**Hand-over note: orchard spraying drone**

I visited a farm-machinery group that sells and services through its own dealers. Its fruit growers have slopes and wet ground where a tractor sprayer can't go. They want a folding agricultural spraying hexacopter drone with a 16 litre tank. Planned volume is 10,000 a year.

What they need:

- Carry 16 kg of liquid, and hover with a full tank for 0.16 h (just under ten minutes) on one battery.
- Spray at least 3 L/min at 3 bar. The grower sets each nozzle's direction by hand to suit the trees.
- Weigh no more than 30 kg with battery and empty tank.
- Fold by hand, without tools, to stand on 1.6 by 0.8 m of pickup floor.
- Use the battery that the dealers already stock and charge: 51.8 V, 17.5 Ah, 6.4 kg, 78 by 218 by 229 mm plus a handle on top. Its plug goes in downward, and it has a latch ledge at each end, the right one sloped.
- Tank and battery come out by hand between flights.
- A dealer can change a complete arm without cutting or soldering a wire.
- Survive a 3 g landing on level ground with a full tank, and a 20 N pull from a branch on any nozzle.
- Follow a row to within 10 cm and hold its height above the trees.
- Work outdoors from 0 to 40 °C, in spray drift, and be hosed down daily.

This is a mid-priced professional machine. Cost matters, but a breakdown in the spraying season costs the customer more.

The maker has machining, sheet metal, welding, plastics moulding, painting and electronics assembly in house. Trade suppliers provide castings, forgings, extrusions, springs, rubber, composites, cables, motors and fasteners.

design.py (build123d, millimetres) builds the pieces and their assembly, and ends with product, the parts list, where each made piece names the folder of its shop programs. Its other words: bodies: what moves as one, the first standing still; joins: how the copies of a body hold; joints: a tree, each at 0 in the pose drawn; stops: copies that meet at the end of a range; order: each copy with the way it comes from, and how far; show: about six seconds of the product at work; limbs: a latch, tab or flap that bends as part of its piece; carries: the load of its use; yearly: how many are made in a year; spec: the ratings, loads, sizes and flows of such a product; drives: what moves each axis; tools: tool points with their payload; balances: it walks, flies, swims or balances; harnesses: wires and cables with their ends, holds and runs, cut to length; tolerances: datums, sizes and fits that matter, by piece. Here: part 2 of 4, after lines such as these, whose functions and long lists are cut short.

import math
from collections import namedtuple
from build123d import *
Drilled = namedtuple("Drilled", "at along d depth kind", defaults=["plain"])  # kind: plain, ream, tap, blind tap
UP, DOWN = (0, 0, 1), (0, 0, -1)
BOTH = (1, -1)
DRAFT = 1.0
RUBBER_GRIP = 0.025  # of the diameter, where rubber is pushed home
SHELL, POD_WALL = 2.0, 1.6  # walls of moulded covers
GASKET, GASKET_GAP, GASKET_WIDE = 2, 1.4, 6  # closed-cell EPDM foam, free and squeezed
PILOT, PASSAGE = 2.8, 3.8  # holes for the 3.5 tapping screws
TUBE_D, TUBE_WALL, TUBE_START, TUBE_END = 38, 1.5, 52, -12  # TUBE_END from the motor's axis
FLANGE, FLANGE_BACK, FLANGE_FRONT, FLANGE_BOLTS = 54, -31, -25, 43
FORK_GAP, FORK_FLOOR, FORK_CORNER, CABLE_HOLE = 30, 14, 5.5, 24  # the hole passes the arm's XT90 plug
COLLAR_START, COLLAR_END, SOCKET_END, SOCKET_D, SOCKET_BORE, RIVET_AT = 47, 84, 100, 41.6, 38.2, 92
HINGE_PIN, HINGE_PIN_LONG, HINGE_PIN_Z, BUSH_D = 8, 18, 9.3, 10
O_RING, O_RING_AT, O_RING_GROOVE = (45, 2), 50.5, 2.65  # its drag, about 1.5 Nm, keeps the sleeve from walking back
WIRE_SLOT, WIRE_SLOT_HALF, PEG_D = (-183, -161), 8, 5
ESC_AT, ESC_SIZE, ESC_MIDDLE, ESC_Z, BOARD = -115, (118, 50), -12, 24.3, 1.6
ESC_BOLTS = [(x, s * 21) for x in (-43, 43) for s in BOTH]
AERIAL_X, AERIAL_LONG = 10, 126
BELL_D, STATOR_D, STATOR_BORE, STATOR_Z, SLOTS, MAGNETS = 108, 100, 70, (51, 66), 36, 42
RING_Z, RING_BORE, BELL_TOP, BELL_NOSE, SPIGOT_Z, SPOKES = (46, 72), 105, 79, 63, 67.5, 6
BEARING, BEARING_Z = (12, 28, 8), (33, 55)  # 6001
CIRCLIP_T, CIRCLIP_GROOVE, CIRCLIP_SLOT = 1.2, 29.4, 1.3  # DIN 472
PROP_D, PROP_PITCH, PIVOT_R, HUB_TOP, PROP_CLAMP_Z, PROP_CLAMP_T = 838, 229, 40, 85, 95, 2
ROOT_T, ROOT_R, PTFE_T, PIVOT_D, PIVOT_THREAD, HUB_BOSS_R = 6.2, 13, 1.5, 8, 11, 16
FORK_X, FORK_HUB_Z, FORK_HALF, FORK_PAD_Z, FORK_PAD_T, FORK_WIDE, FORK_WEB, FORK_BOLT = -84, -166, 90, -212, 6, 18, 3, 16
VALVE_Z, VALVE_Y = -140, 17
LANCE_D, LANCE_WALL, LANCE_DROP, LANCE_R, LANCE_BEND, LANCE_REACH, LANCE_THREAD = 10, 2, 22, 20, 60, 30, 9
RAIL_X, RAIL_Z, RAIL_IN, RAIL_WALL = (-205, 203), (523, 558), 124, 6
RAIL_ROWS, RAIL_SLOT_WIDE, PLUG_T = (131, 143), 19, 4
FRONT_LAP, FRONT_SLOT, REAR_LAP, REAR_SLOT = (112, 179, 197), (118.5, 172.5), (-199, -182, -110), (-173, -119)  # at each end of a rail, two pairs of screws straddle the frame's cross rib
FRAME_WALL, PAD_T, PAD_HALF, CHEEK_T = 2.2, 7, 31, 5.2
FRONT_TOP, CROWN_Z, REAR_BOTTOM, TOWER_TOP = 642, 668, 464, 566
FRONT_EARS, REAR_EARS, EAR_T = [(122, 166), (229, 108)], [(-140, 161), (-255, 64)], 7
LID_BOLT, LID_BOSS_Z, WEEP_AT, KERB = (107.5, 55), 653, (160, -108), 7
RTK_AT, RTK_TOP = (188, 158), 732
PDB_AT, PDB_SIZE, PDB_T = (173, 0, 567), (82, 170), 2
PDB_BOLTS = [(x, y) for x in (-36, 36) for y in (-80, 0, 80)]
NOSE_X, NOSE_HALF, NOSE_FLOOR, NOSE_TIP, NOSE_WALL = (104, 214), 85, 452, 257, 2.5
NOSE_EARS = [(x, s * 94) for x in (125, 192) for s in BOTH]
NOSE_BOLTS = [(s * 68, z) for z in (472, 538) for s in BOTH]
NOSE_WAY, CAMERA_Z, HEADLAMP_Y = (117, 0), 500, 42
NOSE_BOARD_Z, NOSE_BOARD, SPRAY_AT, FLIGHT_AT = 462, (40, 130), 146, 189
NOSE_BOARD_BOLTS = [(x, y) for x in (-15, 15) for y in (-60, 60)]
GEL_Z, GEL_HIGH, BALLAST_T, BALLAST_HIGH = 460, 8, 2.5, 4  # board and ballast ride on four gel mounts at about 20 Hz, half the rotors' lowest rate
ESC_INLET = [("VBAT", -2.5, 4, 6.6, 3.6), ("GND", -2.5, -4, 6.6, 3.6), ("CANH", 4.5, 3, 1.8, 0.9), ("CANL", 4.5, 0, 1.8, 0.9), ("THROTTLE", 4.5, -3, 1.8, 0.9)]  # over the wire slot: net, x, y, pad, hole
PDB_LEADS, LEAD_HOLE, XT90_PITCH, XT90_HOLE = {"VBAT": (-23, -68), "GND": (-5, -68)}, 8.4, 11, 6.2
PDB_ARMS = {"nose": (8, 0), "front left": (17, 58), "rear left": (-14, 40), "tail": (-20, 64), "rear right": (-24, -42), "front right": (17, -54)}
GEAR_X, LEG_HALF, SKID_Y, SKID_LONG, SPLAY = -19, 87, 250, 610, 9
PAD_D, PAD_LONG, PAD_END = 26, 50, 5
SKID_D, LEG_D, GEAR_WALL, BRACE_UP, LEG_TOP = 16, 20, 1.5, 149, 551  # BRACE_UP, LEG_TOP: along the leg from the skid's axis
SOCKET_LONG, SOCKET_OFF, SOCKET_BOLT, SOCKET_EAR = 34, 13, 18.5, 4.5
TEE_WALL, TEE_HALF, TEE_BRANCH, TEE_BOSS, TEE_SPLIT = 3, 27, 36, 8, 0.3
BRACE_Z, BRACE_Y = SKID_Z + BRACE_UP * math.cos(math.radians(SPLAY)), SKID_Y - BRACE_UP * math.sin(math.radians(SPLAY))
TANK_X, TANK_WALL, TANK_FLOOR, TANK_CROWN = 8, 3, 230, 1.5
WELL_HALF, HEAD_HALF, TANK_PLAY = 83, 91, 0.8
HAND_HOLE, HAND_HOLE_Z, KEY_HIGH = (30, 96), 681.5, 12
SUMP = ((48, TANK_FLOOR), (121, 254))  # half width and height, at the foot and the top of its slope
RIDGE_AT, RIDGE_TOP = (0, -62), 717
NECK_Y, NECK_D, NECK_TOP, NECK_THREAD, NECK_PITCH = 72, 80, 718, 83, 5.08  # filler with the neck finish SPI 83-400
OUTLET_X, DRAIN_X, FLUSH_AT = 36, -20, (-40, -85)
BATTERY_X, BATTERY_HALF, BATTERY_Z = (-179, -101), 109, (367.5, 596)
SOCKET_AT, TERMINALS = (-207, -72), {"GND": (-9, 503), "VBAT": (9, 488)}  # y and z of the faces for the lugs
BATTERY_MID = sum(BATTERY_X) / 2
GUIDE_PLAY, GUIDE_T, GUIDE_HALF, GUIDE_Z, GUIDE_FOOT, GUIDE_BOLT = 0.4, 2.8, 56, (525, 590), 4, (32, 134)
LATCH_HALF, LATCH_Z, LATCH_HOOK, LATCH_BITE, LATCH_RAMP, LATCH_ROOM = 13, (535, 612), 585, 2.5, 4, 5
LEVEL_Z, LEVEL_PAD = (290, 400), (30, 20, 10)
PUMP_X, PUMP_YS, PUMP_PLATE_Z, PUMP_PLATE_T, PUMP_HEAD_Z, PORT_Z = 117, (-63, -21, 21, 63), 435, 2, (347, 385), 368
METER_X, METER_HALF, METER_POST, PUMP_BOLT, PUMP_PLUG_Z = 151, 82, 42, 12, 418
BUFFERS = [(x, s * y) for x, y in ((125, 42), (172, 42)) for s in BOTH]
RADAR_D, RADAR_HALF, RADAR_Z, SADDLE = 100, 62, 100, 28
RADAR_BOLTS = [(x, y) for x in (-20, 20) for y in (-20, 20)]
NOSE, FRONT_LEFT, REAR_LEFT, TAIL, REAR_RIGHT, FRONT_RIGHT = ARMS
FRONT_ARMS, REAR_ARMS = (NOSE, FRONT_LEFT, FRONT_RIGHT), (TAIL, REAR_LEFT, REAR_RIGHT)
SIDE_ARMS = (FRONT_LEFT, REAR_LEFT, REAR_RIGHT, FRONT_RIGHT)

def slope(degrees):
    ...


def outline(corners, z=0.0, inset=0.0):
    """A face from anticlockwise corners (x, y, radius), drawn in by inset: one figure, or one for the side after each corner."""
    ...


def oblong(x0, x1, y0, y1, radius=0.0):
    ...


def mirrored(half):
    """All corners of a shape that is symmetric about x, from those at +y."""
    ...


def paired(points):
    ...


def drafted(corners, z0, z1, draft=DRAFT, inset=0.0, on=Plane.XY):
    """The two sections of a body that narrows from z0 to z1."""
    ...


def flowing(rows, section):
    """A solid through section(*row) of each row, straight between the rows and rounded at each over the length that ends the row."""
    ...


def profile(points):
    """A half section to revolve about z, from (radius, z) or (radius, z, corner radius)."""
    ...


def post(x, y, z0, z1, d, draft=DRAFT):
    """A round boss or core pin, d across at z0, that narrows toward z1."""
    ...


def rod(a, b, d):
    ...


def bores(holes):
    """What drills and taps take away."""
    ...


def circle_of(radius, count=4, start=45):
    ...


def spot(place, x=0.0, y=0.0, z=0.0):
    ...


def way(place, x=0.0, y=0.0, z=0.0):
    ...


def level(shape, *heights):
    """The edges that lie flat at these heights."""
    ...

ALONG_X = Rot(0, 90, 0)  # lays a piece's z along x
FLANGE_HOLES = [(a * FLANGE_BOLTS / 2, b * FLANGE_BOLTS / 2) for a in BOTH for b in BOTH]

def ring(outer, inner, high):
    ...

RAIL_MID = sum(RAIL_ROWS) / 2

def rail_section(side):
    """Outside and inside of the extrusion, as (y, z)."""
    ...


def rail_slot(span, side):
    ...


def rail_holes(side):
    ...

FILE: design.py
def side_rail(side):
    outer, inner = (Plane.YZ.offset(RAIL_X[0]) * face for face in rail_section(side))
    with BuildPart() as rail:
        extrude(outer, RAIL_X[1] - RAIL_X[0], dir=(1, 0, 0))
        extrude(inner, RAIL_X[1] - RAIL_X[0], dir=(1, 0, 0), mode=Mode.SUBTRACT)
        extrude(outline(rail_slot(FRONT_SLOT, side), RAIL_Z[1]), -RAIL_WALL - 1, mode=Mode.SUBTRACT)
        extrude(outline(rail_slot(REAR_SLOT, side), RAIL_Z[0]), RAIL_WALL + 1, mode=Mode.SUBTRACT)
        add(bores(rail_holes(side)), mode=Mode.SUBTRACT)
    return rail.part


def make_left_rail():
    return side_rail(1)


def make_right_rail():
    return side_rail(-1)


def rail_plug_outline():
    return rail_section(1)[1].outer_wire().offset_2d(RUBBER_GRIP * ((RAIL_Z[1] - RAIL_Z[0]) / 2 - RAIL_WALL))


def make_rail_plug():
    """Keeps spray out of the rail's end."""
    with BuildPart() as plug:
        extrude(Plane.YZ * Face(rail_plug_outline()), PLUG_T / 2, both=True)
    return plug.part


def make_slot_grommet():
    """Lines a cable slot through frame and rail."""
    long, deep = FRONT_SLOT[1] - FRONT_SLOT[0], LAP_T + RAIL_WALL
    slot = oblong(-long / 2, long / 2, -RAIL_SLOT_WIDE / 2, RAIL_SLOT_WIDE / 2, 6)
    with BuildPart() as grommet:
        extrude(outline(slot, 0, -1.5), 1.2)
        extrude(outline(slot, 0, -RUBBER_GRIP * RAIL_SLOT_WIDE / 2), -deep)
        extrude(outline(slot, 0, 1), deep, both=True, mode=Mode.SUBTRACT)
    return grommet.part


def pad_corner(arm, side):
    return (*tuple((arm.pad * Pos(FLANGE_BACK, side * PAD_HALF, 0)).position)[:2], 4)


FRONT_PLAN = mirrored([pad_corner(NOSE, 1), (227, 78, 30), (217, 140, 30), pad_corner(FRONT_LEFT, -1), pad_corner(FRONT_LEFT, 1), (152, 164, 15), (100, 157, 10)])
REAR_PLAN = mirrored([(-185, 119, 6), (-98, 119, 5), (-98, 155, 5), (-155, 155, 8), pad_corner(REAR_LEFT, -1), pad_corner(REAR_LEFT, 1), (-244, 80, 40), pad_corner(TAIL, -1)])
TOWER_PLAN = mirrored([(-205, PAD_HALF, 10), pad_corner(TAIL, -1)])


def tub(plan, arms, rim, floor, inset=0.0):
    """The sections of a cast tub. Its walls have draft, but for the pads of the hinge roots, which slides form upright; beside a long arm's pad they are thicker."""
    def pad_of(a, b):
        return next((arm for arm in arms if ((Vector(a[:2]) + Vector(b[:2])) / 2 - Vector(spot(arm.hinge, FLANGE_BACK)[:2])).length < 1), None)

    pads = [pad_of(a, b) for a, b in zip(plan, plan[1:] + plan[:1])]
    walls = [inset * CHEEK_T / FRAME_WALL if before in SIDE_ARMS or after in SIDE_ARMS else inset for before, after in zip(pads[-1:] + pads[:-1], pads[1:] + pads[:1])]
    floor += math.copysign(inset, rim - floor)
    lean = abs(rim - floor) * slope(1.3)
    pad = inset and inset * PAD_T / FRAME_WALL - lean / 2
    return [outline(plan, rim, [pad if arm else wall for arm, wall in zip(pads, walls)]), outline(plan, floor, [pad and pad + lean if arm else wall + lean for arm, wall in zip(pads, walls)])]


def frame_ribs(ribs, floor, rim, body):
    """Each rib on both sides: (from, to, thickness at the root, [(share of the length, height), ...])."""
    solids = []
    for (a, b, thick, heights), side in [(rib, side) for rib in ribs for side in BOTH]:
        start, finish = (Vector(x, side * y, floor) for x, y in (a, b))
        long = (finish - start).length
        slab = Solid.make_loft([f.outer_wire() for f in drafted(oblong(-2, long + 2, -thick / 2, thick / 2), 0, max(h for _, h in heights) + 1, 0.6)], True)
        crest = Solid.extrude(Plane.XZ * outline([(0, 1, 0), (long, 1, 0), *[(share * long, h, 0) for share, h in reversed(heights)]], thick), (0, 2 * thick, 0))
        solids += (Plane(start, finish - start, UP if rim > floor else DOWN).location * (slab & crest) & body).solids()
    return solids


def pad_holes(arms):
    return [Drilled(spot(arm.joint, FLANGE_BACK + 0.01, y, z), way(arm.joint, -1), d, PAD_T + (1 if kind == "tap" and arm in SIDE_ARMS else 3), kind)
            for arm in arms for y, z, d, kind in [(0, 0, CABLE_HOLE, "plain"), *[(y, z, 5, "tap") for y, z in FLANGE_HOLES]]]


def lug(x, y):
    """An ear at the rim of a frame, drawn long toward the wall that it stands on."""
    if abs(y) > RAIL_MID:
        return oblong(x - 7, x + 7, *sorted((y + math.copysign(6, y), y - math.copysign(14, y))), 5)
    return oblong(*sorted((x + math.copysign(6, x), x - math.copysign(16, x))), y - 7, y + 7, 5)


FRONT_FLOOR = RAIL_Z[1]
COVER_RIM, NOSE_RIM, NOSE_COVER_RIM = FRONT_TOP + GASKET_GAP, FRONT_FLOOR - GASKET_GAP, NOSE_X[1] + GASKET_GAP
LAP_T = 4
FRONT_RIBS = [((99, 87.2), (228, 87.2), 2.8, [(0, 12), (0.55, 24), (1, 36)]), ((196, 89), (228, 89), 3.8, [(0, 2), (0.05, 30), (0.75, 78), (1, 78)]),
              ((186.5, 87), (186.5, 192), 3.4, [(0, 26), (0.5, 26), (1, 18)]), ((186, 137), (220, 137), 3.4, [(0, 24), (1, 44)])]
REAR_RIBS = [((-189, 106), (-189, 195), 3.8, [(0, 19), (0.6, 19), (0.8, 13), (1, 13)]), ((-184, 36), (-262, 36), 3.4, [(0, 36), (0.2, 22), (0.7, 22), (0.9, 54), (1, 54)]),
             ((-189, 149), (-235, 149), 3.2, [(0, 17), (0.6, 17), (1, 40)]), ((-184, 106), (-245, 106), 3, [(0, 20), (1, 18)]), ((-189, 118), (-182, 118), 6, [(0, 18), (1, 18)])]
FRONT_HOLES = [*pad_holes(FRONT_ARMS),
               *[Drilled((x, y, FRONT_TOP), DOWN, 4, EAR_T, "tap") for x, y in paired(FRONT_EARS)],
               *[Drilled((x, y, FRONT_TOP), DOWN, 4, 10, "blind tap") for x, y in paired([LID_BOLT])], Drilled((*WEEP_AT, FRONT_FLOOR), UP, 2.5, FRAME_WALL),
               *[Drilled((x, s * y, FRONT_FLOOR), UP, 4.5, LAP_T) for x in FRONT_LAP for y in RAIL_ROWS for s in BOTH],
               *[Drilled((x, y, FRONT_FLOOR), UP, 4, 7, "tap") for x, y in NOSE_EARS],
               *[Drilled((PDB_AT[0] + x, y, FRONT_FLOOR), UP, 3, PDB_AT[2] - FRONT_FLOOR, "tap") for x, y in PDB_BOLTS]]


def make_front_frame(drilled=True):
    """An open tub for the distribution board, with the pads of three arms."""
    inside = FRONT_FLOOR + FRAME_WALL
    with BuildPart() as frame:
        body = loft(tub(FRONT_PLAN, FRONT_ARMS, FRONT_TOP, FRONT_FLOOR), ruled=True)
        for x, y in paired(FRONT_EARS):
            loft(drafted(lug(x, y), FRONT_TOP, FRONT_TOP - EAR_T, 2), ruled=True)
        loft(tub(FRONT_PLAN, FRONT_ARMS, FRONT_TOP, FRONT_FLOOR, FRAME_WALL), ruled=True, mode=Mode.SUBTRACT)
        add(frame_ribs(FRONT_RIBS, FRONT_FLOOR, FRONT_TOP, body))
        for s in BOTH:
            loft(drafted(oblong(FRONT_LAP[0] - 9.5, FRONT_LAP[-1] + 7.5, s * (RAIL_MID + 1) - 14, s * (RAIL_MID + 1) + 14, 4), inside, FRONT_FLOOR + LAP_T, 10), ruled=True)
            loft(drafted(rail_slot(FRONT_SLOT, s), FRONT_FLOOR, FRONT_FLOOR + LAP_T, -5), ruled=True, mode=Mode.SUBTRACT)
        add([post(PDB_AT[0] + x, y, inside, PDB_AT[2], 7, 3) for x, y in PDB_BOLTS])
        add([post(x, y, inside, FRONT_FLOOR + 7, 8.6, 3) for x, y in NOSE_EARS])
        for x, y in paired([LID_BOLT]):
            loft([Pos(x, y) * outline(mirrored([(half, half, half - 0.6), (-back, half, 0)]), z) for z, half, back in ((FRONT_TOP, 3.6, 6), (inside, 4.5, 4.1))], ruled=True)
        add(post(*NOSE_WAY, inside, FRONT_FLOOR + KERB, 25, 3))  # a kerb: what seeps in leaves by the weep hole
        add(post(*NOSE_WAY, FRONT_FLOOR + KERB, FRONT_FLOOR, 20.5, 3), mode=Mode.SUBTRACT)
        if drilled:
            add(bores(FRONT_HOLES), mode=Mode.SUBTRACT)
    return frame.part


def status_lamp_place(side):
    """On the rear frame's back wall, between the tail and the side arm."""
    (ax, ay, _), (bx, by, _) = REAR_PLAN[5:7]
    facing = math.degrees(math.atan2(ax - bx, by - ay))
    return Pos((ax + bx) / 2, side * (ay + by) / 2, REAR_BOTTOM) * Rot(0, 0, side * facing) * Rot(0, -1.3, 0) * Pos(0, 0, 45) * ALONG_X


REAR_DECK = RAIL_Z[0]
SOCKET_BOLTS = [(SOCKET_AT[0], SOCKET_AT[1] + s * 27) for s in BOTH]
REAR_HOLES = [*pad_holes(REAR_ARMS),
              *[Drilled(spot(status_lamp_place(s), z=0.1), way(status_lamp_place(s), z=-1), 8, CHEEK_T + 1) for s in BOTH],
              *[Drilled((x, y, REAR_BOTTOM), UP, 4, EAR_T, "tap") for x, y in paired(REAR_EARS)],
              *[Drilled((x, s * y, REAR_DECK), DOWN, 4.5, LAP_T) for x in REAR_LAP for y in RAIL_ROWS for s in BOTH],
              *[Drilled((x, y, REAR_DECK), DOWN, 4, 7, "tap") for x, y in SOCKET_BOLTS]]
SOCKET_WINDOW = oblong(SOCKET_AT[0] - 9, SOCKET_AT[0] + 9, SOCKET_AT[1] - 17, SOCKET_AT[1] + 17, 3)


def tower_room(inset):
    """The hollow behind the tail arm's pad."""
    pad = inset * PAD_T / FRAME_WALL
    return [outline(TOWER_PLAN, REAR_DECK - 8, [inset, pad + 0.8, inset, inset]), outline(TOWER_PLAN, TOWER_TOP - inset, [inset + 1.1, pad + 1.9, inset + 1.1, inset + 1.1])]


def make_rear_frame(drilled=True):
    """A channel round the battery, open below, with the pads of three arms."""
    inside = REAR_DECK - FRAME_WALL
    with BuildPart() as frame:
        body = loft(tub(REAR_PLAN, REAR_ARMS, REAR_BOTTOM, REAR_DECK), ruled=True)
        loft(tub(TOWER_PLAN, REAR_ARMS, REAR_DECK, TOWER_TOP), ruled=True)
        for x, y in paired(REAR_EARS):
            loft(drafted(lug(x, y), REAR_BOTTOM, REAR_BOTTOM + EAR_T, 2), ruled=True)
        loft(tub(REAR_PLAN, REAR_ARMS, REAR_BOTTOM, REAR_DECK, FRAME_WALL), ruled=True, mode=Mode.SUBTRACT)
        loft(tower_room(FRAME_WALL), ruled=True, mode=Mode.SUBTRACT)
        add(frame_ribs(REAR_RIBS, REAR_DECK, REAR_BOTTOM, body))
        for s in BOTH:
            loft(drafted(oblong(REAR_LAP[0] - 7.5, REAR_LAP[-1] + 9.5, s * RAIL_MID - 15.5, s * RAIL_MID + 15.5, 4), inside, REAR_DECK - LAP_T, 10), ruled=True)
            loft(drafted(rail_slot(REAR_SLOT, s), REAR_DECK, REAR_DECK - LAP_T, -5), ruled=True, mode=Mode.SUBTRACT)
        add([post(x, y, inside, REAR_DECK - 7, 8.6, 3) for x, y in SOCKET_BOLTS])
        loft(drafted(SOCKET_WINDOW, REAR_DECK, inside, -6), ruled=True, mode=Mode.SUBTRACT)
        if drilled:
            add(bores(REAR_HOLES), mode=Mode.SUBTRACT)
    return frame.part


CROWN_PLAN = mirrored([(243, 26, 8), (216, 74, 30), (208, 138, 30), (213, 171, 8), (176, 184, 8), (165, 160, 15), (152, 140, 10)])


def top_cover_body(inset=0.0):
    return [outline(FRONT_PLAN, COVER_RIM, inset), outline(FRONT_PLAN, COVER_RIM + 4.5 - 0.4 * inset, inset + 0.2), outline(CROWN_PLAN, CROWN_Z - inset, 0.5 * inset)]


def make_top_cover():
    with BuildPart() as cover:
        loft(top_cover_body(), ruled=True)
        for x, y in paired(FRONT_EARS):
            loft(drafted(lug(x, y), COVER_RIM, COVER_RIM + NOSE_WALL, 2), ruled=True)
            add(post(x, y, COVER_RIM, FRONT_TOP, 9.5, 3))  # sets the gasket's squeeze
        loft(top_cover_body(NOSE_WALL), ruled=True, mode=Mode.SUBTRACT)
        add([post(x, y, COVER_RIM + NOSE_WALL, FRONT_TOP, 4.8, 0) for x, y in paired(FRONT_EARS)], mode=Mode.SUBTRACT)
        for x, y in paired([LID_BOLT]):  # two screws hold the long rear edge down
            add([post(x, y, LID_BOSS_Z - 3.5, z, 9) for z in (FRONT_TOP, LID_BOSS_Z)])
            add(post(x, y, FRONT_TOP, LID_BOSS_Z, 4.8, 0.6), mode=Mode.SUBTRACT)
        add([post(x, y, CROWN_Z, CROWN_Z - 3, 10.3, 0) for x, y in paired([RTK_AT])], mode=Mode.SUBTRACT)
    return cover.part


NOSE_PLAN = mirrored([(NOSE_X[1], NOSE_HALF, 1.5), (NOSE_X[0], NOSE_HALF, 10)])
NOSE_BOSS, NOSE_EAR_T, BUFFER_SEAT = 20, 3, NOSE_FLOOR + 2
NOSE_INLETS = [(172, -76), (146, -76), (160, 76)]  # cables of the radar, the level sensor and the flow meter
NOSE_POSTS, GEL_POSTS = ([(at + x, y) for x, y in NOSE_BOARD_BOLTS] for at in (SPRAY_AT, FLIGHT_AT))


def nose_body(inset=0.0):
    """The front wall is upright outside, where the nose cover seats."""
    lean = (NOSE_RIM - NOSE_FLOOR) * slope(0.6)
    return [outline(NOSE_PLAN, NOSE_RIM, [inset, inset, inset, 0.8 * inset]), outline(NOSE_PLAN, NOSE_FLOOR + inset, [inset + lean] * 3 + [inset and 0.8 * inset + lean])]


def nose_window():
    """For the leads of the camera and the lamps."""
    return extrude(Plane.YZ * outline(oblong(-54, 54, CAMERA_Z - 14, CAMERA_Z + 22, 6), NOSE_X[1]), -5, mode=Mode.PRIVATE)


def make_nose_housing():
    """The avionics module's case, screwed under the front frame."""
    floor = NOSE_FLOOR + NOSE_WALL
    with BuildPart() as housing:
        loft(nose_body(), ruled=True)
        for x, y in NOSE_EARS[::2]:
            loft(drafted(oblong(x - 11, x + 11, -y - 7, y + 7, 5), NOSE_RIM, NOSE_RIM - NOSE_EAR_T, 2), ruled=True)
        add([post(x, y, NOSE_RIM, FRONT_FLOOR, 9.5, 3) for x, y in NOSE_EARS])
        loft(nose_body(NOSE_WALL), ruled=True, mode=Mode.SUBTRACT)
        add([post(x, y, floor, NOSE_BOARD_Z, 6) for x, y in NOSE_POSTS])
        add([post(x, y, NOSE_BOARD_Z, floor, 2.3, 0.5) for x, y in NOSE_POSTS], mode=Mode.SUBTRACT)
        add([post(x, y, floor, GEL_Z, 8) for x, y in GEL_POSTS])
        add([post(x, y, GEL_Z, floor, 4.15, 0.5) for x, y in GEL_POSTS], mode=Mode.SUBTRACT)
        add([Plane.YZ * post(y, z, NOSE_X[1], NOSE_X[1] + NOSE_BOSS, 7.4) for y, z in NOSE_BOLTS])
        add([Plane.YZ * post(y, z, NOSE_X[1] + NOSE_BOSS, NOSE_X[1], PILOT, 0.5) for y, z in NOSE_BOLTS], mode=Mode.SUBTRACT)
        add(nose_window(), mode=Mode.SUBTRACT)
        add([post(x, y, NOSE_RIM - NOSE_EAR_T, FRONT_FLOOR, 4.8, 0) for x, y in NOSE_EARS], mode=Mode.SUBTRACT)
        add([post(x, y, NOSE_FLOOR, floor, 4.5, 0) for x, y in BUFFERS] + [post(x, y, floor, BUFFER_SEAT, 9, 10) for x, y in BUFFERS], mode=Mode.SUBTRACT)
        add([post(x, y, NOSE_FLOOR, floor, 8, 0) for x, y in [*NOSE_INLETS, *[(PUMP_X, y) for y in PUMP_YS]]], mode=Mode.SUBTRACT)
    return housing.part


def make_ballast():
    """The mass that makes the flight board's mounts soft enough; zinc leaves the compass alone."""
    wide, long = NOSE_BOARD
    with BuildPart() as ballast:
        loft(drafted(oblong(-wide / 2, wide / 2, -long / 2, long / 2, 4), 0, BALLAST_T, 2), ruled=True)
        add([post(x, y, BALLAST_T, BALLAST_HIGH, 6.8, 5) for x, y in NOSE_BOARD_BOLTS])
        add([post(x, y, BALLAST_HIGH, 0, 3.7, 2) for x, y in NOSE_BOARD_BOLTS], mode=Mode.SUBTRACT)
    return ballast.part


NOSE_COVER_PLAN = oblong(-NOSE_HALF + 2, NOSE_HALF - 2, NOSE_FLOOR, NOSE_RIM - 0.7, 14)


def nose_cover_body(inset=0.0):
    """Drawn lying: its z is the aircraft's x."""
    with BuildPart() as body:
        loft(drafted(NOSE_COVER_PLAN, NOSE_COVER_RIM, NOSE_TIP - inset, 5, inset), ruled=True)
        fillet(level(body.part, NOSE_TIP - inset), 7 - inset)
    return body.part


def make_nose_cover():
    with BuildPart() as cover:
        add(nose_cover_body())
        add(nose_cover_body(SHELL), mode=Mode.SUBTRACT)
        add([post(y, z, NOSE_TIP - SHELL, NOSE_X[1] + NOSE_BOSS, 7.2, 0.6) for y, z in NOSE_BOLTS])
        add([post(y, z, NOSE_X[1] + NOSE_BOSS, NOSE_TIP - SHELL / 2, PASSAGE + 0.6, 0.6) for y, z in NOSE_BOLTS], mode=Mode.SUBTRACT)
        add([post(y, z, NOSE_TIP, NOSE_TIP - 3, d, 0) for y, z, d in [*[(y, z, PASSAGE) for y, z in NOSE_BOLTS], *[(s * HEADLAMP_Y, CAMERA_Z, 16.2) for s in (-1, 0, 1)]]], mode=Mode.SUBTRACT)
    return cover.part


def gasket_face(plan, posts=()):
    with BuildSketch() as sheet:
        add(outline(plan))
        add(outline(plan, 0, GASKET_WIDE), mode=Mode.SUBTRACT)
        for at in posts:
            with Locations(at):
                Circle(4.4, mode=Mode.SUBTRACT)
    return sheet.face()


def gasket(plan, posts=()):
    face = gasket_face(plan, posts)
    with BuildPart() as part:
        extrude(face, GASKET, dir=UP)
    return part.part


def make_top_gasket():
    return gasket(FRONT_PLAN, paired([LID_BOLT]))


def make_housing_gasket():
    return gasket(NOSE_PLAN)


def make_nose_gasket():
    return gasket(NOSE_COVER_PLAN)


HOLDER_T, HOLDER_LIP = 3, -93
HOLDER_PLAN = oblong(BATTERY_X[0] - 4.8, BATTERY_X[1] + 4.8, -BATTERY_HALF - 4.8, BATTERY_HALF + 4.8, 9)
HOLDER_FLOOR = BATTERY_Z[0] - NOSE_WALL
HOLDER_FEET = [(x, s * (BATTERY_HALF - 6)) for x in (BATTERY_X[0] + 6, BATTERY_X[1] - 6) for s in BOTH]


def holder_body(inset=0.0):
    with BuildPart() as body:
        loft(drafted(HOLDER_PLAN, REAR_BOTTOM, HOLDER_FLOOR + inset, DRAFT, inset), ruled=True)
        add([post(x, y, HOLDER_FLOOR + inset, HOLDER_FLOOR - 18 + inset, 15 - 2 * inset, 4) for x, y in HOLDER_FEET])
    return body.part


def make_battery_holder():
    """The battery's well, whose flange shuts the rear frame from below."""
    flange = mirrored([(HOLDER_LIP, 155, 5), *REAR_PLAN[3:8]])
    with BuildPart() as holder:
        add(holder_body())
        for plan in (flange, *[lug(x, y) for x, y in paired(REAR_EARS)]):
            loft(drafted(plan, REAR_BOTTOM, REAR_BOTTOM - HOLDER_T, 2), ruled=True)
        for s in BOTH:
            for x in (REAR_EARS[0][0] - 9, REAR_EARS[0][0] + 9):  # gussets out to the screws
                loft([outline(oblong(x - 1.2, x + 1.2, *sorted((s * 110, s * 153))), REAR_BOTTOM - HOLDER_T), outline(oblong(x - 0.8, x + 0.8, *sorted((s * 110, s * 115))), REAR_BOTTOM - 22)], ruled=True)
        add(holder_body(NOSE_WALL), mode=Mode.SUBTRACT)
        add([post(x, y, REAR_BOTTOM - HOLDER_T, REAR_BOTTOM, 4.8) for x, y in paired(REAR_EARS)], mode=Mode.SUBTRACT)
        add([post(x, y, HOLDER_FLOOR - 18, HOLDER_FLOOR - 14, 4, 0) for x, y in HOLDER_FEET], mode=Mode.SUBTRACT)  # drains
    return holder.part


GUIDE_FACE = BATTERY_HALF + GUIDE_PLAY
GUIDE_BACK = GUIDE_FACE + GUIDE_T
GUIDE_HOLES = [Drilled((s * GUIDE_BOLT[0], GUIDE_BOLT[1], RAIL_Z[1] + GUIDE_FOOT + 0.1), DOWN, 4.5, GUIDE_FOOT + 0.1) for s in BOTH]


def latch_room(top):
    """The pocket that the latch bends back into; its far wall is the latch's stop."""
    return drafted(oblong(-LATCH_HALF - 2.5, LATCH_HALF + 2.5, GUIDE_BACK, GUIDE_BACK + LATCH_ROOM - 0.6), RAIL_Z[1] - 1, top, -0.6)


def make_battery_guide(drilled=True):
    """A channel for one end of the battery, with a latch that is pushed outward to free it; its front edge is the tank's rear stop."""
    def across(corners, y0, y1, draft=0.6):
        return drafted(corners, -y0, -y1, draft, on=Plane.XZ)

    (low, high), seat, cheek = GUIDE_Z, RAIL_Z[1], BATTERY_X[1] - BATTERY_MID + GUIDE_PLAY
    half = [(GUIDE_HALF, low, 0), (GUIDE_HALF, high - 12, 0), (cheek + 4, high, 0), (LATCH_HALF + 2, high, 0), (LATCH_HALF + 2, LATCH_Z[0], 0.8), (LATCH_HALF, LATCH_Z[0], 0.8), (LATCH_HALF, LATCH_Z[1], 5)]
    foot = [(GUIDE_BACK, seat - 0.1, 0), (GUIDE_BOLT[1] + 7, seat + 0.15, 0), (GUIDE_BOLT[1] + 7, seat + GUIDE_FOOT - 0.1, 0), (GUIDE_BACK, seat + GUIDE_FOOT + 0.15, 0)]
    with BuildPart() as guide:
        loft(across([*half, *[(-x, z, r) for x, z, r in reversed(half)]], GUIDE_BACK, GUIDE_FACE), ruled=True)
        loft([Plane.XZ * outline(oblong(-wide, wide, a[1], b[1]), -a[0]) for wide, a, b in ((cheek + 3, foot[0], foot[3]), (cheek, foot[1], foot[2]))], ruled=True)
        loft(across(oblong(-LATCH_HALF - 6, LATCH_HALF + 6, seat + 1, high - 1), GUIDE_BACK, GUIDE_BACK + LATCH_ROOM + 3), ruled=True)
        for s in BOTH:
            loft(across(oblong(*sorted((s * cheek, s * (cheek + 3))), low + 1, high - 1), GUIDE_FACE, GUIDE_FACE - 12), ruled=True)
            loft(across(oblong(*sorted((s * (cheek - 2), s * (cheek + 0.5))), low + 1, seat + 1), GUIDE_BACK, RAIL_IN), ruled=True)
        loft(latch_room(LATCH_Z[1] + 1), ruled=True, mode=Mode.SUBTRACT)
        loft([Plane.XZ * outline(oblong(draw - LATCH_HALF, LATCH_HALF - draw, LATCH_HOOK, LATCH_HOOK + rise), -y) for draw, rise, y in ((2, 8, GUIDE_FACE), (2.2, 2, BATTERY_HALF - LATCH_BITE))], ruled=True)
        if drilled:
            add(bores(GUIDE_HOLES), mode=Mode.SUBTRACT)
    return guide.part


# ---------------------------------------------------------------- landing gear

LEG_LONG = LEG_TOP - SKID_D / 2
LEG_HOLES = [Drilled((0, LEG_D / 2, LEG_LONG - SOCKET_LONG / 2), (0, -1, 0), 4.2, 3)]
GEAR_TUBES = {"leg": (LEG_D, LEG_LONG), "skid": (SKID_D, SKID_LONG - 2 * PAD_END), "side_brace": (LEG_D, 2 * LEG_HALF - LEG_D - 1), "cross_brace": (LEG_D, round(2 * BRACE_Y) - LEG_D - 1)}


def gear_tube(name):
    d, long = GEAR_TUBES[name]
    return ring(d, d - 2 * GEAR_WALL, long)


def make_leg():
    with BuildPart() as leg:
        add(gear_tube("leg"))
        add(bores(LEG_HOLES), mode=Mode.SUBTRACT)
    return leg.part


def leg_plug_outline():
    return Wire.make_circle((LEG_D / 2 - GEAR_WALL) * (1 + RUBBER_GRIP))


def make_leg_plug():
    """Shuts the top of a leg."""
    with BuildPart() as plug:
        extrude(Face(leg_plug_outline()), PLUG_T)
    return plug.part


def make_skid():
    return gear_tube("skid")


def make_side_brace():
    return gear_tube("side_brace")


CROSS_BRACE_HOLES = [Drilled((0, LEG_D / 2, GEAR_TUBES["cross_brace"][1] / 2), (0, -1, 0), 4, 3)]


def make_cross_brace():
    with BuildPart() as brace:
        add(gear_tube("cross_brace"))
        add(bores(CROSS_BRACE_HOLES), mode=Mode.SUBTRACT)
    return brace.part


SOCKET_CREST = LEG_D / 2 + 5.5
LEG_SOCKET_HOLES = [*[Drilled((s * SOCKET_BOLT, -SOCKET_OFF, SOCKET_LONG / 2), (0, 1, 0), 4.5, SOCKET_EAR) for s in BOTH],
                    Drilled((0, SOCKET_CREST, SOCKET_LONG / 2), (0, -1, 0), 4, 6, "tap")]

def leg_socket_section():
    with BuildSketch() as section:
        Circle(SOCKET_OFF - 0.2)
        add(outline(oblong(-SOCKET_BOLT - 6, SOCKET_BOLT + 6, -SOCKET_OFF, SOCKET_EAR - SOCKET_OFF, 1)))
        add(outline(oblong(-5, 5, 0, SOCKET_CREST, 1)))
        Circle(LEG_D / 2 + 0.1, mode=Mode.SUBTRACT)
    return section.face()


def make_leg_socket():
    section = leg_socket_section()
    with BuildPart() as socket:
        extrude(section, SOCKET_LONG, dir=UP)
        add(bores(LEG_SOCKET_HOLES), mode=Mode.SUBTRACT)
    return socket.part


def tee_screw(through):
    return LEG_D / 2 + 6.5, through / 2 + 6.5


def tee_room(through, grow=0.0):
    return [rod((-TEE_HALF - 1, 0, 0), (TEE_HALF + 1, 0, 0), through + 2 * grow), rod((0, through / 2 - 2 - grow, 0), (0, TEE_BRANCH + 1, 0), LEG_D + 2 * grow)]


def tee_half(through):
    """Two like halves make a tee: each has one screw's passage and the other's pilot."""
    x, y = tee_screw(through)
    with BuildPart() as tee:
        add(tee_room(through, TEE_WALL))
        loft(drafted([(-x - 8, y - 6, 0), (x + 8, y - 6, 0), (x + 6, y + 3, 4), (x - 6, y + 12, 0), (6 - x, y + 12, 0), (-x - 6, y + 3, 4)], TEE_SPLIT, TEE_WALL, 3), ruled=True)
        add([post(s * x, y, TEE_SPLIT, TEE_BOSS, 8.4) for s in BOTH])
        loft(drafted(oblong(-TEE_HALF, TEE_HALF, -20, TEE_BRANCH), TEE_SPLIT, 20, 3), ruled=True, mode=Mode.INTERSECT)
        add(tee_room(through), mode=Mode.SUBTRACT)
        add([post(x, y, TEE_SPLIT, TEE_BOSS, PASSAGE + 0.1, 0.5), post(-x, y, TEE_SPLIT, TEE_BOSS, PILOT, 0.5)], mode=Mode.SUBTRACT)
    return tee.part


def make_skid_tee():
    return tee_half(SKID_D)


def make_brace_tee():
    return tee_half(LEG_D)


def make_skid_pad():
    bore = SKID_D / 2 * (1 - RUBBER_GRIP)
    with BuildPart() as pad:
        revolve(profile([(bore, 0), (PAD_D / 2 - 2, 0), (PAD_D / 2, 4, 5), (PAD_D / 2, PAD_LONG, 8), (0, PAD_LONG), (0, PAD_LONG - PAD_END), (bore, PAD_LONG - PAD_END)]), Axis.Z)
    return pad.part


BRACKET_Z = (0.5, 4.5)
COUPLING_FEET = circle_of(21, 3, 60)
COUPLING_BOLTS = [(OUTLET_X - GEAR_X + x, y) for x, y in COUPLING_FEET]


def make_radar_bracket():
    """Clamps the radar under the cross brace, where a peg centres it, and carries the tank's coupling."""
    plan = mirrored([(OUTLET_X - GEAR_X + 20, SADDLE, 10), (-SADDLE, SADDLE, 6)])
    with BuildPart() as bracket:
        add(rod((0, -30, 0), (0, 30, 0), LEG_D + 8))
        extrude(outline(oblong(-40, 90, -40, 40)), BRACKET_Z[1])
        loft(drafted(plan, BRACKET_Z[0], 20), ruled=True, mode=Mode.INTERSECT)
        add(rod((0, -30, 0), (0, 30, 0), LEG_D), mode=Mode.SUBTRACT)
        add(post(0, 0, LEG_D / 2 + 0.5, LEG_D / 2 - 2.5, 3.9))
        add([post(x, y, BRACKET_Z[1], 0, 4.7) for x, y in RADAR_BOLTS + COUPLING_BOLTS], mode=Mode.SUBTRACT)
    return bracket.part


PUMP_PLATE_PLAN = oblong(PUMP_X - 19, BUFFERS[2][0] + 9, PUMP_YS[0] - 9, PUMP_YS[-1] + 9, 8)
PUMP_SCREWS = [*[(PUMP_X + s * PUMP_BOLT, y) for y in PUMP_YS for s in BOTH], *[(METER_X, s * METER_POST) for s in BOTH]]
PUMP_PLATE_HOLES = [*[(x, y, 4.5) for x, y in BUFFERS], *[(x, y, 3.4) for x, y in PUMP_SCREWS]]


def make_pump_plate():
    with BuildPart() as plate:
        extrude(outline(PUMP_PLATE_PLAN), PUMP_PLATE_T)
        for x, y, d in PUMP_PLATE_HOLES:
            with Locations((x, y)):
                Hole(d / 2)
    return plate.part


# ---------------------------------------------------------------- tank

def tank_section(z, long, wide, corner):
    """Crowned at the mould's parting, for draft."""
    return outline(mirrored([(long, wide - long * slope(TANK_CROWN), corner), (0, wide, 300), (-long, wide - long * slope(TANK_CROWN), corner)]), z)


def rounded(z, long, wide, corner):
    return outline(oblong(-long, long, -wide, wide, corner), z)


def bead_section(z, crest, inset):
    tip = crest + 0.5  # the rounding takes this off
    return outline([(-44, tip - 16, 0), (44, tip - 16, 0), (0, tip, 8)], z, inset)


def tank_body(inset=0.0):
    """A narrow well between the rails, a wide head that rests on them, a ridge with a hand hole, and the filler neck."""
    seat, t = RAIL_Z[1], inset
    # z, half length, half width, corner radius, length of the blend
    well = [(TANK_FLOOR + t, 46, 34, 8, 0), (TANK_FLOOR + t, 58 - 0.4 * t, SUMP[0][0] - 0.2 * t, 18, 9), (SUMP[1][1] + 0.62 * t, WELL_HALF - t, SUMP[1][0] - t, 20 - t, 15 - t),
            (seat + 20, WELL_HALF - t, SUMP[1][0] - t, 20 - t, 0)]
    head = [(seat + t, 75, 135, 8, 0), (seat + t, HEAD_HALF - t, 153 - t, 20 - t, 8 - 1.5 * t), (650 - 0.55 * t, HEAD_HALF - t, 153 - t, 20 - t, 10 - t), (664 - t, 68 - 0.3 * t, 130 - 0.3 * t, 18, 7), (664 - t, 56, 118, 8, 0)]
    ridge = [(640, 66 - 1.24 * t, 76 - t, 12 - t, 0), (RIDGE_TOP - t, 20 - 0.5 * t, 62 - 0.8 * t, 10 - 0.6 * t, 8 - t), (RIDGE_TOP - t, 10, 52, 3, 0)]
    key = [(HEAD_HALF - 10, 40 - 1.1 * t, 30 - 1.1 * t, 14 - t, 0), (HEAD_HALF + KEY_HIGH - t, 30 - 0.65 * t, 20 - 0.65 * t, 12 - 0.65 * t, 6 - 0.65 * t), (HEAD_HALF + KEY_HIGH - t, 20, 10, 3, 0)]
    eye = Solid.make_loft([rounded(x, *(size / 2 + t + abs(x) * slope(2) for size in (*HAND_HOLE, 24))).outer_wire() for x in (-58, 0, 58)], True)
    with BuildPart() as body:
        add(flowing(well, tank_section))
        add(flowing(head, tank_section))
        loft([tank_section(seat + rise + 0.41 * t, WELL_HALF + 2 - t + rise, SUMP[1][0] + 2 - t + rise, 22 - t + rise) for rise in (-3, 2)], ruled=True)
        add(Pos(*RIDGE_AT) * flowing(ridge, rounded))
        loft([Pos(0, RIDGE_AT[1] + 20) * rounded(664 + rise, *(size - rise - 1.41 * t for size in (53, 54, 14))) for rise in (-6, 5)], ruled=True)  # blends the ridge's foot
        add([post(0, NECK_Y, 650, NECK_TOP - 24 - 0.6 * t, 120 - 2.2 * t, 24.8), post(0, NECK_Y, 640, NECK_TOP, NECK_D - 2 * t, 0)])
        with PolarLocations(0, 2):  # tapered beads lead it in between the rails
            add(loft([bead_section(z, RAIL_IN - TANK_PLAY - less, t) for z, less in ((275, 5), (300, 1), (500, 0), (seat + 8, 0))], ruled=True, mode=Mode.PRIVATE))
        add(Pos(0, 0, seat + 44) * Rot(0, -90, 0) * flowing(key, rounded))  # turned round, the tank lands with this key on the top cover
        add(Pos(0, RIDGE_AT[1], HAND_HOLE_Z) * ALONG_X * eye, mode=Mode.SUBTRACT)
    return body.part


def sump_place(x, y):
    """On the sump's right-hand slope, z into the tank."""
    (y0, z0), (y1, z1) = SUMP
    rise, crown = (z1 - z0) / (y1 - y0), slope(TANK_CROWN)
    return Plane((x, y, z0 + rise * (-y - y0 - x * crown)), z_dir=(rise * crown, rise, 1)).location


DRAINS = [Pos(DRAIN_X - TANK_X, 0, TANK_FLOOR), sump_place(FLUSH_AT[0] - TANK_X, FLUSH_AT[1])]
TANK_HOLES = [Drilled(spot(place, z=-0.2), way(place, z=1), 16, TANK_WALL + 1) for place in (Pos(OUTLET_X - TANK_X, 0, TANK_FLOOR), *DRAINS)]


def neck_thread(root, crest, top):
    """A turn and a quarter with 30 degree flanks, between two radii, up to the height top."""
    high, sunk = 1.25 * NECK_PITCH, root - (crest - root) / 3
    rib = [(sunk, top - high - 1.6), (crest, top - high - 0.45), (crest, top - high + 0.45), (sunk, top - high + 1.6)]
    return Solid.sweep(profile(rib), Edge.make_helix(NECK_PITCH, high, root, (0, 0, top - high)), is_frenet=True)


NECK_PLACE, NECK_THREAD_TOP = Pos(0, NECK_Y, NECK_TOP) * Rot(0, 0, 45), -3


def tank_thread():
    return NECK_PLACE * neck_thread(NECK_D / 2, NECK_THREAD / 2, NECK_THREAD_TOP)


def make_tank():
    with BuildPart() as tank:
        add(tank_body())
        add(tank_body(TANK_WALL), mode=Mode.SUBTRACT)
        add(bores(TANK_HOLES), mode=Mode.SUBTRACT)
        add(tank_thread())
    return tank.part


LEVEL_PAD_PLAN = oblong(-LEVEL_PAD[0] / 2, LEVEL_PAD[0] / 2, -LEVEL_PAD[1] / 2, LEVEL_PAD[1] / 2, 2)


def make_sensor_pad():
    """Presses the level sensor on to the tank's wall."""
    with BuildPart() as pad:
        extrude(outline(LEVEL_PAD_PLAN), LEVEL_PAD[2])
    return pad.part


# ---------------------------------------------------------------- boards

def can_socket(arm):
    x, y = PDB_ARMS[arm.name]
    return x + 17, y


def bare_board(size, bolts, thick=BOARD, middle=0, holes=()):
    with BuildPart() as board:
        with BuildSketch():
            with Locations((middle, 0)):
                RectangleRounded(*size, 3)
            for x, y, d in [*[(x, y, 3.2) for x, y in bolts], *holes]:
                with Locations((x, y)):
                    Circle(d / 2, mode=Mode.SUBTRACT)
        extrude(amount=thick)
    return board.part


INLET_X = sum(WIRE_SLOT) / 2 - ESC_AT


def make_speed_controller():
    return bare_board(ESC_SIZE, ESC_BOLTS, middle=ESC_MIDDLE, holes=[(INLET_X + x, y, hole) for _, x, y, _, hole in ESC_INLET[:2]])


def make_distribution_board():
    pins = [(x + s * XT90_PITCH / 2, y, XT90_HOLE) for x, y in PDB_ARMS.values() for s in BOTH]
    return bare_board(PDB_SIZE, PDB_BOLTS, PDB_T, holes=[*pins, *[(x, y, LEAD_HOLE) for x, y in PDB_LEADS.values()]])


def make_flight_board():
    return bare_board(NOSE_BOARD, NOSE_BOARD_BOLTS)


def make_spray_board():
    return bare_board(NOSE_BOARD, NOSE_BOARD_BOLTS)


# ---------------------------------------------------------------- bought parts

SOCKET_HEADS = {3: (5.5, 3, 2.5), 4: (7, 4, 3), 5: (8.5, 5, 4)}  # ISO 4762: head, height, key
BUTTON_HEADS = {3: (5.7, 1.65, 2), 4: (7.6, 2.2, 2.5), 6: (10.5, 3.3, 4)}  # ISO 7380
PAN_HEADS = {2.9: (5.5, 2.4, 0), 3.5: (6.6, 2.9, 0)}  # tapping screws


def screw(heads, d, long):
    head, high, key = heads[d]
    crown = [(head / 2, high - 0.4), (head / 2 - 0.4, high)] if heads is SOCKET_HEADS else [(head / 2, 0.3 * high), (0.33 * head, high, 0.5 * high)]
    tip = [(0.4 * d, -long), (d / 2, 0.1 * d - long)] if key else [(0.1 * d, -long), (d / 2, 0.8 * d - long)]
    with BuildPart() as part:
        revolve(profile([(0, -long), *tip, (d / 2, 0), (head / 2, 0), *crown, (0, high)]), Axis.Z)
        with BuildSketch(Plane.XY.offset(high)):
            if key:
                RegularPolygon(key / 2, 6, major_radius=False)
            else:
                Rectangle(d, 0.2 * d)
                Rectangle(0.2 * d, d)
        extrude(amount=-0.55 * high, mode=Mode.SUBTRACT)
    return part.part


def nut(d, flats, high):
    with BuildPart() as part:
        with BuildSketch():
            RegularPolygon(flats / 2, 6, major_radius=False)
            Circle(d / 2, mode=Mode.SUBTRACT)
        extrude(amount=high)
    return part.part


def turned(points):
    with BuildPart() as part:
        revolve(profile(points), Axis.Z)
    return part.part


def make_hinge_pin():
    """Tapped M5 for the puller; the same thread holds it on the stepped punch that sets its depth."""
    r, top = HINGE_PIN / 2, HINGE_PIN_LONG
    return turned([(0, 0), (r - 0.5, 0), (r, 1.6), (r, top - 0.5), (r - 0.5, top), (2.5, top), (2.5, top - 8), (0, top - 9.5)])


def make_sleeve_ring():
    bore, cord = O_RING
    with BuildPart() as o_ring:
        Torus((bore + cord) / 2, cord / 2)
    return o_ring.part


def make_circlip():
    outer = CIRCLIP_GROOVE / 2
    with BuildPart() as circlip:
        with BuildSketch():
            Circle(outer)
            with Locations((0, -0.6)):
                Circle(outer - 2.3, mode=Mode.SUBTRACT)
            with Locations(*[(s * 4.9, -11) for s in BOTH]):
                Circle(2.1)
                Circle(1, mode=Mode.SUBTRACT)
            Rectangle(5.4, 2 * outer, align=(Align.CENTER, Align.MAX), mode=Mode.SUBTRACT)
        extrude(amount=CIRCLIP_T)
    return circlip.part


def make_pivot_spring():
    """Drawn unloaded. The hub clamp flattens it by 0.25: 330 N, which brake the blade with 0.3 Nm."""
    return turned([(4.1, 0), (8, 0.45), (8, 1.05), (4.1, 0.6)])


def make_gel_mount():
    return turned([(0, -4), (1.5, -4), (1.5, 0), (4.5, 0), (4.5, GEL_HIGH), (1.5, GEL_HIGH), (1.5, GEL_HIGH - 3), (0, GEL_HIGH - 3)])


def make_hinge_bush():
    return turned([(4.03, -4.5), (BUSH_D / 2 - 0.3, -4.5), (BUSH_D / 2, -3.7), (BUSH_D / 2, 0), (7.5, 0), (7.5, 1), (4.03, 1)])


def make_blind_rivet():
    grip = SOCKET_D / 2 - TUBE_D / 2 + TUBE_WALL + 0.1
    return turned([(0, -grip - 3.2), (1.7, -grip - 3.2), (2.3, -grip - 1), (1.6, -grip), (1.6, 0), (3.3, 0), (3.3, 0.45), (1, 1.3), (1, 0.4), (0, 0.4)])


def make_bearing_inner():
    return ring(17.1, BEARING[0], BEARING[2])


def make_bearing_outer():
    _, outer, wide = BEARING
    return turned([(8.7, 0.3), (11.6, 0.3), (11.6, 0), (outer / 2, 0), (outer / 2, wide), (11.6, wide), (11.6, wide - 0.3), (8.7, wide - 0.3)])


COIL = (38.5, 48.5, 3.1, 1.4, 3.5)  # from, to, half width, half the tooth, overhang


def make_stator_core():
    start, end, _, tooth, _ = COIL
    corners = [(start, -tooth), (end, -tooth), (end, -3.4), (STATOR_D / 2 - 0.1, -3.4)]
    corners += [(x, -y) for x, y in reversed(corners)]
    with BuildPart() as core:
        with BuildSketch(Plane.XY.offset(STATOR_Z[0])):
            Polygon(*[Vector(c).rotate(Axis.Z, 360 * k / SLOTS) for k in range(SLOTS) for c in corners], align=None)
            Circle(STATOR_BORE / 2, mode=Mode.SUBTRACT)
        extrude(amount=STATOR_Z[1] - STATOR_Z[0])
    return core.part


def make_winding():
    """The coils' ends on one face of the core."""
    start, end, half, _, high = COIL
    corners = [(start + 1, -half), (end, -half), (end, half), (start + 1, half)]
    with BuildPart() as coils:
        with BuildSketch():
            Polygon(*[Vector(c).rotate(Axis.Z, 360 * k / SLOTS) for k in range(SLOTS) for c in corners], align=None)
            Circle(start - 0.5, mode=Mode.SUBTRACT)
        extrude(amount=high)
    return coils.part


def make_magnet_ring():
    face, back = STATOR_D / 2 + 0.5, RING_BORE / 2
    with BuildPart() as rotor:
        with BuildSketch(Plane.XY.offset(STATOR_Z[0])):
            Circle(back + 1)
            Polygon(*[Vector(c).rotate(Axis.Z, 360 * k / MAGNETS) for k in range(MAGNETS) for c in ((back + 0.3, -3.1), (face, -3.1), (face, 3.1), (back + 0.3, 3.1))], align=None, mode=Mode.SUBTRACT)
        extrude(amount=STATOR_Z[1] - STATOR_Z[0])
        revolve(profile([(back, RING_Z[0]), (BELL_D / 2, RING_Z[0]), (BELL_D / 2, RING_Z[1]), (back, RING_Z[1])]), Axis.Z)
    return rotor.part


def make_blade_bolt():
    """Shoulder screw ISO 7379, 8 x 12."""
    long = PROP_CLAMP_Z + PROP_CLAMP_T - HUB_TOP
    with BuildPart() as bolt:
        revolve(profile([(0, -11), (2.4, -11), (3, -10.4), (3, -2.6), (2.3, -2.6), (2.3, 0), (PIVOT_D / 2, 0), (PIVOT_D / 2, long), (6.5, long), (6.5, long + 5), (6, long + 5.5), (0, long + 5.5)]), Axis.Z)
        with BuildSketch(Plane.XY.offset(long + 5.5)):
            RegularPolygon(2, 6, major_radius=False)
        extrude(amount=-3.3, mode=Mode.SUBTRACT)
    return bolt.part


def block(x0, x1, y0, y1, z0, z1, corner=2.0):
    with BuildPart() as part:
        extrude(outline(oblong(x0, x1, y0, y1, corner), z0), z1 - z0)
    return part.part


def make_thermal_pad():
    """At its free thickness: the board squeezes it."""
    return block(-38, 38, -24, 24, 0, 1.5)


def make_arm_lamp():
    return block(-10, 10, -6, 6, 0, 4, 1)


def make_rod_aerial():
    return turned([(0, -AERIAL_LONG), (4, -AERIAL_LONG, 3), (4.5, -10), (7, -4), (7, 0), (3.2, 0), (3.2, 5), (0, 5)])


def make_rtk_aerial():
    high = RTK_TOP - CROWN_Z
    return turned([(0, -10), (5, -10), (5, 0), (16, 0), (16, 6), (12, high, 5), (0, high)])


NOZZLE_CAP_AT, NOZZLE_TIP_AT = 43, 60


def make_nozzle_body():
    """With its anti-drip valve on the side; z runs with the liquid."""
    with BuildPart() as body:
        revolve(profile([(0, -LANCE_THREAD + 1), (7.5, -LANCE_THREAD + 1), (7.5, 5), (6, 6), (6, 14), (8, 16), (8, NOZZLE_CAP_AT), (10, NOZZLE_CAP_AT), (10, NOZZLE_TIP_AT - 3), (0, NOZZLE_TIP_AT - 3)]), Axis.Z)
        add([rod((0, 0, 28), (-44, 0, 28), 13), rod((-12, 0, 28), (-34, 0, 28), 21), rod((-39, 0, 28), (-45, 0, 28), 17)])
        add([post(0, 0, 0, -LANCE_THREAD, LANCE_D, 0), post(0, 0, 0, NOZZLE_TIP_AT, 6, 0), post(0, 0, 36, NOZZLE_TIP_AT, 10, 0)], mode=Mode.SUBTRACT)
    return body.part


def make_nozzle_cap():
    with BuildPart() as cap:
        revolve(profile([(10, NOZZLE_CAP_AT), (13.5, NOZZLE_CAP_AT, 1), (13.5, NOZZLE_TIP_AT + 3, 5), (6, NOZZLE_TIP_AT + 3), (6, NOZZLE_TIP_AT), (10, NOZZLE_TIP_AT)]), Axis.Z)
        with PolarLocations(0, 2):
            add(block(12.5, 17, -2, 2, NOZZLE_CAP_AT + 2, NOZZLE_TIP_AT - 3, 1))
    return cap.part


def make_nozzle_tip():
    with BuildPart() as tip:
        revolve(profile([(2.5, NOZZLE_TIP_AT - 3), (7.5, NOZZLE_TIP_AT - 3), (7.5, NOZZLE_TIP_AT), (5.9, NOZZLE_TIP_AT), (5, NOZZLE_TIP_AT + 14, 2), (0.5, NOZZLE_TIP_AT + 14), (0.5, NOZZLE_TIP_AT + 11), (2.5, NOZZLE_TIP_AT + 9)]), Axis.Z)
        with Locations((0, 0, NOZZLE_TIP_AT + 14)):
            Box(12, 1.4, 4, mode=Mode.SUBTRACT)
    return tip.part


def make_tip_strainer():
    return turned([(3.6, 38), (4.4, 38), (4.4, NOZZLE_TIP_AT - 5), (5, NOZZLE_TIP_AT - 5), (5, NOZZLE_TIP_AT - 3), (3.6, NOZZLE_TIP_AT - 3)])


VALVE_REACH = 14


def make_bleed_valve():
    """A tee with a bleed knob; origin where its ways meet, its foot toward -y."""
    foot = FORK_WEB / 2 - VALVE_Y
    with BuildPart() as valve:
        add([rod((0, foot, 0), (0, 0, 0), 10), rod((0, 0, -8), (0, 0, VALVE_REACH), 13), rod((-VALVE_REACH, 0, 0), (VALVE_REACH, 0, 0), 9), rod((0, 0, 0), (0, 12, 0), 8)])
        add([rod((0, foot, 0), (0, foot + 8, 0), 4), rod((0, 0, -3), (0, 0, VALVE_REACH), 5), rod((-VALVE_REACH, 0, 0), (VALVE_REACH, 0, 0), 3.5)], mode=Mode.SUBTRACT)
    return valve.part


PUMP_SIDE = 19


def make_pump():
    with BuildPart() as pump:
        add([post(0, 0, PUMP_HEAD_Z[1], PUMP_PLATE_Z, 36, 0), block(-PUMP_SIDE, PUMP_SIDE, -PUMP_SIDE, PUMP_SIDE, *PUMP_HEAD_Z, 5)])
        add([post(0, 0, PUMP_HEAD_Z[0], PUMP_HEAD_Z[0] - 10, 10, 0), rod((0, 0, PORT_Z), (PUMP_SIDE + 12, 0, PORT_Z), 10)])
        add([post(s * PUMP_BOLT, 0, PUMP_PLATE_Z, PUMP_PLATE_Z - 8, 3, 0) for s in BOTH], mode=Mode.SUBTRACT)
        add([post(0, 0, PORT_Z + 4, PUMP_HEAD_Z[0] - 10, 7, 0), rod((0, 0, PORT_Z), (PUMP_SIDE + 12, 0, PORT_Z), 6)], mode=Mode.SUBTRACT)
    return pump.part


MANIFOLD_Z, MANIFOLD_INLET = PUMP_HEAD_Z[0] - 18, (-42, PUMP_HEAD_Z[0] - 40)


def make_suction_manifold():
    with BuildPart() as manifold:
        add(rod((0, PUMP_YS[0] - 11, MANIFOLD_Z), (0, PUMP_YS[-1] + 11, MANIFOLD_Z), 22))
        add([post(0, y, MANIFOLD_Z, PUMP_HEAD_Z[0], 17, 0) for y in PUMP_YS] + [post(0, MANIFOLD_INLET[0], MANIFOLD_Z, MANIFOLD_INLET[1], 17, 0)])
        add([post(0, y, MANIFOLD_Z, PUMP_HEAD_Z[0], 10, 0) for y in PUMP_YS] + [post(0, MANIFOLD_INLET[0], MANIFOLD_Z, MANIFOLD_INLET[1], 8, 0)], mode=Mode.SUBTRACT)
        add(rod((0, PUMP_YS[0] - 7, MANIFOLD_Z), (0, PUMP_YS[-1] + 7, MANIFOLD_Z), 14), mode=Mode.SUBTRACT)
    return manifold.part


METER_OUT_Z = (PORT_Z + 9, PORT_Z - 9)  # to the front and to the rear arm


def make_flow_meter():
    with BuildPart() as meter:
        add(block(-13, 13, -METER_HALF + 8, METER_HALF - 8, PORT_Z - 18, PORT_Z + 18, 4))
        add([post(0, s * METER_POST, PORT_Z, PUMP_PLATE_Z, 11, 0) for s in BOTH] + [rod((0, -METER_HALF, z), (0, METER_HALF, z), 13) for z in METER_OUT_Z])
        add([post(0, s * METER_POST, PUMP_PLATE_Z, PUMP_PLATE_Z - 8, 3, 0) for s in BOTH] + [rod((-13, y, PORT_Z), (-1, y, PORT_Z), 10) for y in PUMP_YS], mode=Mode.SUBTRACT)
        add([rod((0, s * (y - 3), z), (0, s * METER_HALF, z), 5) for z, y in zip(METER_OUT_Z, PUMP_YS[2:]) for s in BOTH], mode=Mode.SUBTRACT)
        add([post(-1.5, s * y, PORT_Z, z, 4, 0) for z, y in zip(METER_OUT_Z, PUMP_YS[2:]) for s in BOTH], mode=Mode.SUBTRACT)
    return meter.part


BUFFER_HIGH = NOSE_FLOOR - PUMP_PLATE_Z - PUMP_PLATE_T


def make_rubber_buffer():
    return turned([(2, 0), (7.5, 0), (7.5, BUFFER_HIGH), (2, BUFFER_HIGH), (2, BUFFER_HIGH - 5), (0, BUFFER_HIGH - 5), (0, 5), (2, 5)])


COUPLING_Z, COUPLING_FLANGE = (BRACE_Z + BRACKET_Z[1] + BUFFER_HIGH, TANK_FLOOR - 8), 3.5
COUPLING_PORT = (20, TANK_FLOOR - 33)
OUTLET_LONG, OPENER_D, OPENER_LIFT = 24, 3, 5


def make_tank_coupling():
    """It floats on three rubber buffers, and its funnel catches the spigot 6 off centre. Once the spigot is in the seal, the pin lifts the tank's valve."""
    (foot, top), floor = COUPLING_Z, COUPLING_PORT[1] - 6
    with BuildPart() as coupling:
        revolve(profile([(0, foot), (27, foot), (27, foot + COUPLING_FLANGE), (12, foot + COUPLING_FLANGE), (12, top - 7), (15.5, top - 2), (15.5, top), (0, top)]), Axis.Z)
        add(rod((0, 0, COUPLING_PORT[1]), (COUPLING_PORT[0], 0, COUPLING_PORT[1]), 15))
        revolve(profile([(0, floor), (8.2, floor), (8.2, top - 7), (13, top), (0, top)]), Axis.Z, mode=Mode.SUBTRACT)
        add([post(x, y, foot, foot + COUPLING_FLANGE, 4.5, 0) for x, y in COUPLING_FEET] + [rod((0, 0, COUPLING_PORT[1]), (COUPLING_PORT[0], 0, COUPLING_PORT[1]), 8)], mode=Mode.SUBTRACT)
        add(post(0, 0, floor, TANK_FLOOR - OUTLET_LONG + OPENER_LIFT, OPENER_D, 0))
    return coupling.part


def make_outlet_valve():
    return turned([(4.5, -OUTLET_LONG), (7, -OUTLET_LONG), (8, 2 - OUTLET_LONG), (8, -6), (15, -6), (15, 0), (7.9, 0), (7.9, 3), (4.5, 3)])


def make_drain_plug():
    return turned([(0, -14), (18, -14, 3), (18, 0), (7.9, 0), (7.9, 2), (0, 2)])


STRAINER_RIM, NECK_TRIM = 1.5, 0.1  # NECK_TRIM: what trimming leaves on the neck


def make_filler_strainer():
    neck = NECK_D / 2 - TANK_WALL - 0.6
    return turned([(0, -70), (neck - 6, -70), (neck, 0), (NECK_D / 2, 0), (NECK_D / 2, STRAINER_RIM), (neck - 1, STRAINER_RIM), (neck - 7, -69), (0, -69)])


def make_tank_cap():
    """Presses the strainer's gasket rim on to the neck; origin at the neck's top."""
    bore, roof, rim = NECK_THREAD / 2 + 0.3, NECK_TRIM + STRAINER_RIM, -14
    with BuildPart() as cap:
        revolve(profile([(bore, rim), (bore + 2, rim), (bore + 2, roof + 2, 1.5), (6, roof + 2), (6, roof + 4), (1, roof + 4), (1, roof), (bore, roof)]), Axis.Z)
        with PolarLocations(0, 24, 7.5):
            add(block(bore + 1, bore + 3, -1.2, 1.2, rim, roof, 0.5))
        add(neck_thread(bore, NECK_D / 2 + 0.3, NECK_THREAD_TOP - 1.75))
    return cap.part


LEVEL_PLACE = Pos(TANK_X - WELL_HALF - 0.1, 0, 0)
LEVEL_PAD_PLACE = Pos(HOLDER_PLAN[1][0], 0, REAR_BOTTOM) * Rot(0, DRAFT, 0) * Pos(0, 0, LEVEL_Z[1] - LEVEL_PAD[0] / 2 - 2 - REAR_BOTTOM) * ALONG_X


def make_level_sensor():
    """Lies on the tank's wall and warns at the last two litres; the flow meter tells when the tank is empty."""
    low, high = LEVEL_Z
    with BuildPart() as sensor:
        extrude(Plane.XZ * outline([(-15.5, high - 34, 0), (0, high - 34, 0), (0, high - 9, 0), (-4.5, high, 0), (-15.5, high, 0)]), 11, both=True)  # its ramp lets the tank by
        add([block(-10, 0, -7, 7, low, high - 30), block(-13, 0, -10, 10, low, low + 20, 3)])
    return sensor.part


RADAR_SADDLE = BRACE_Z - 0.5
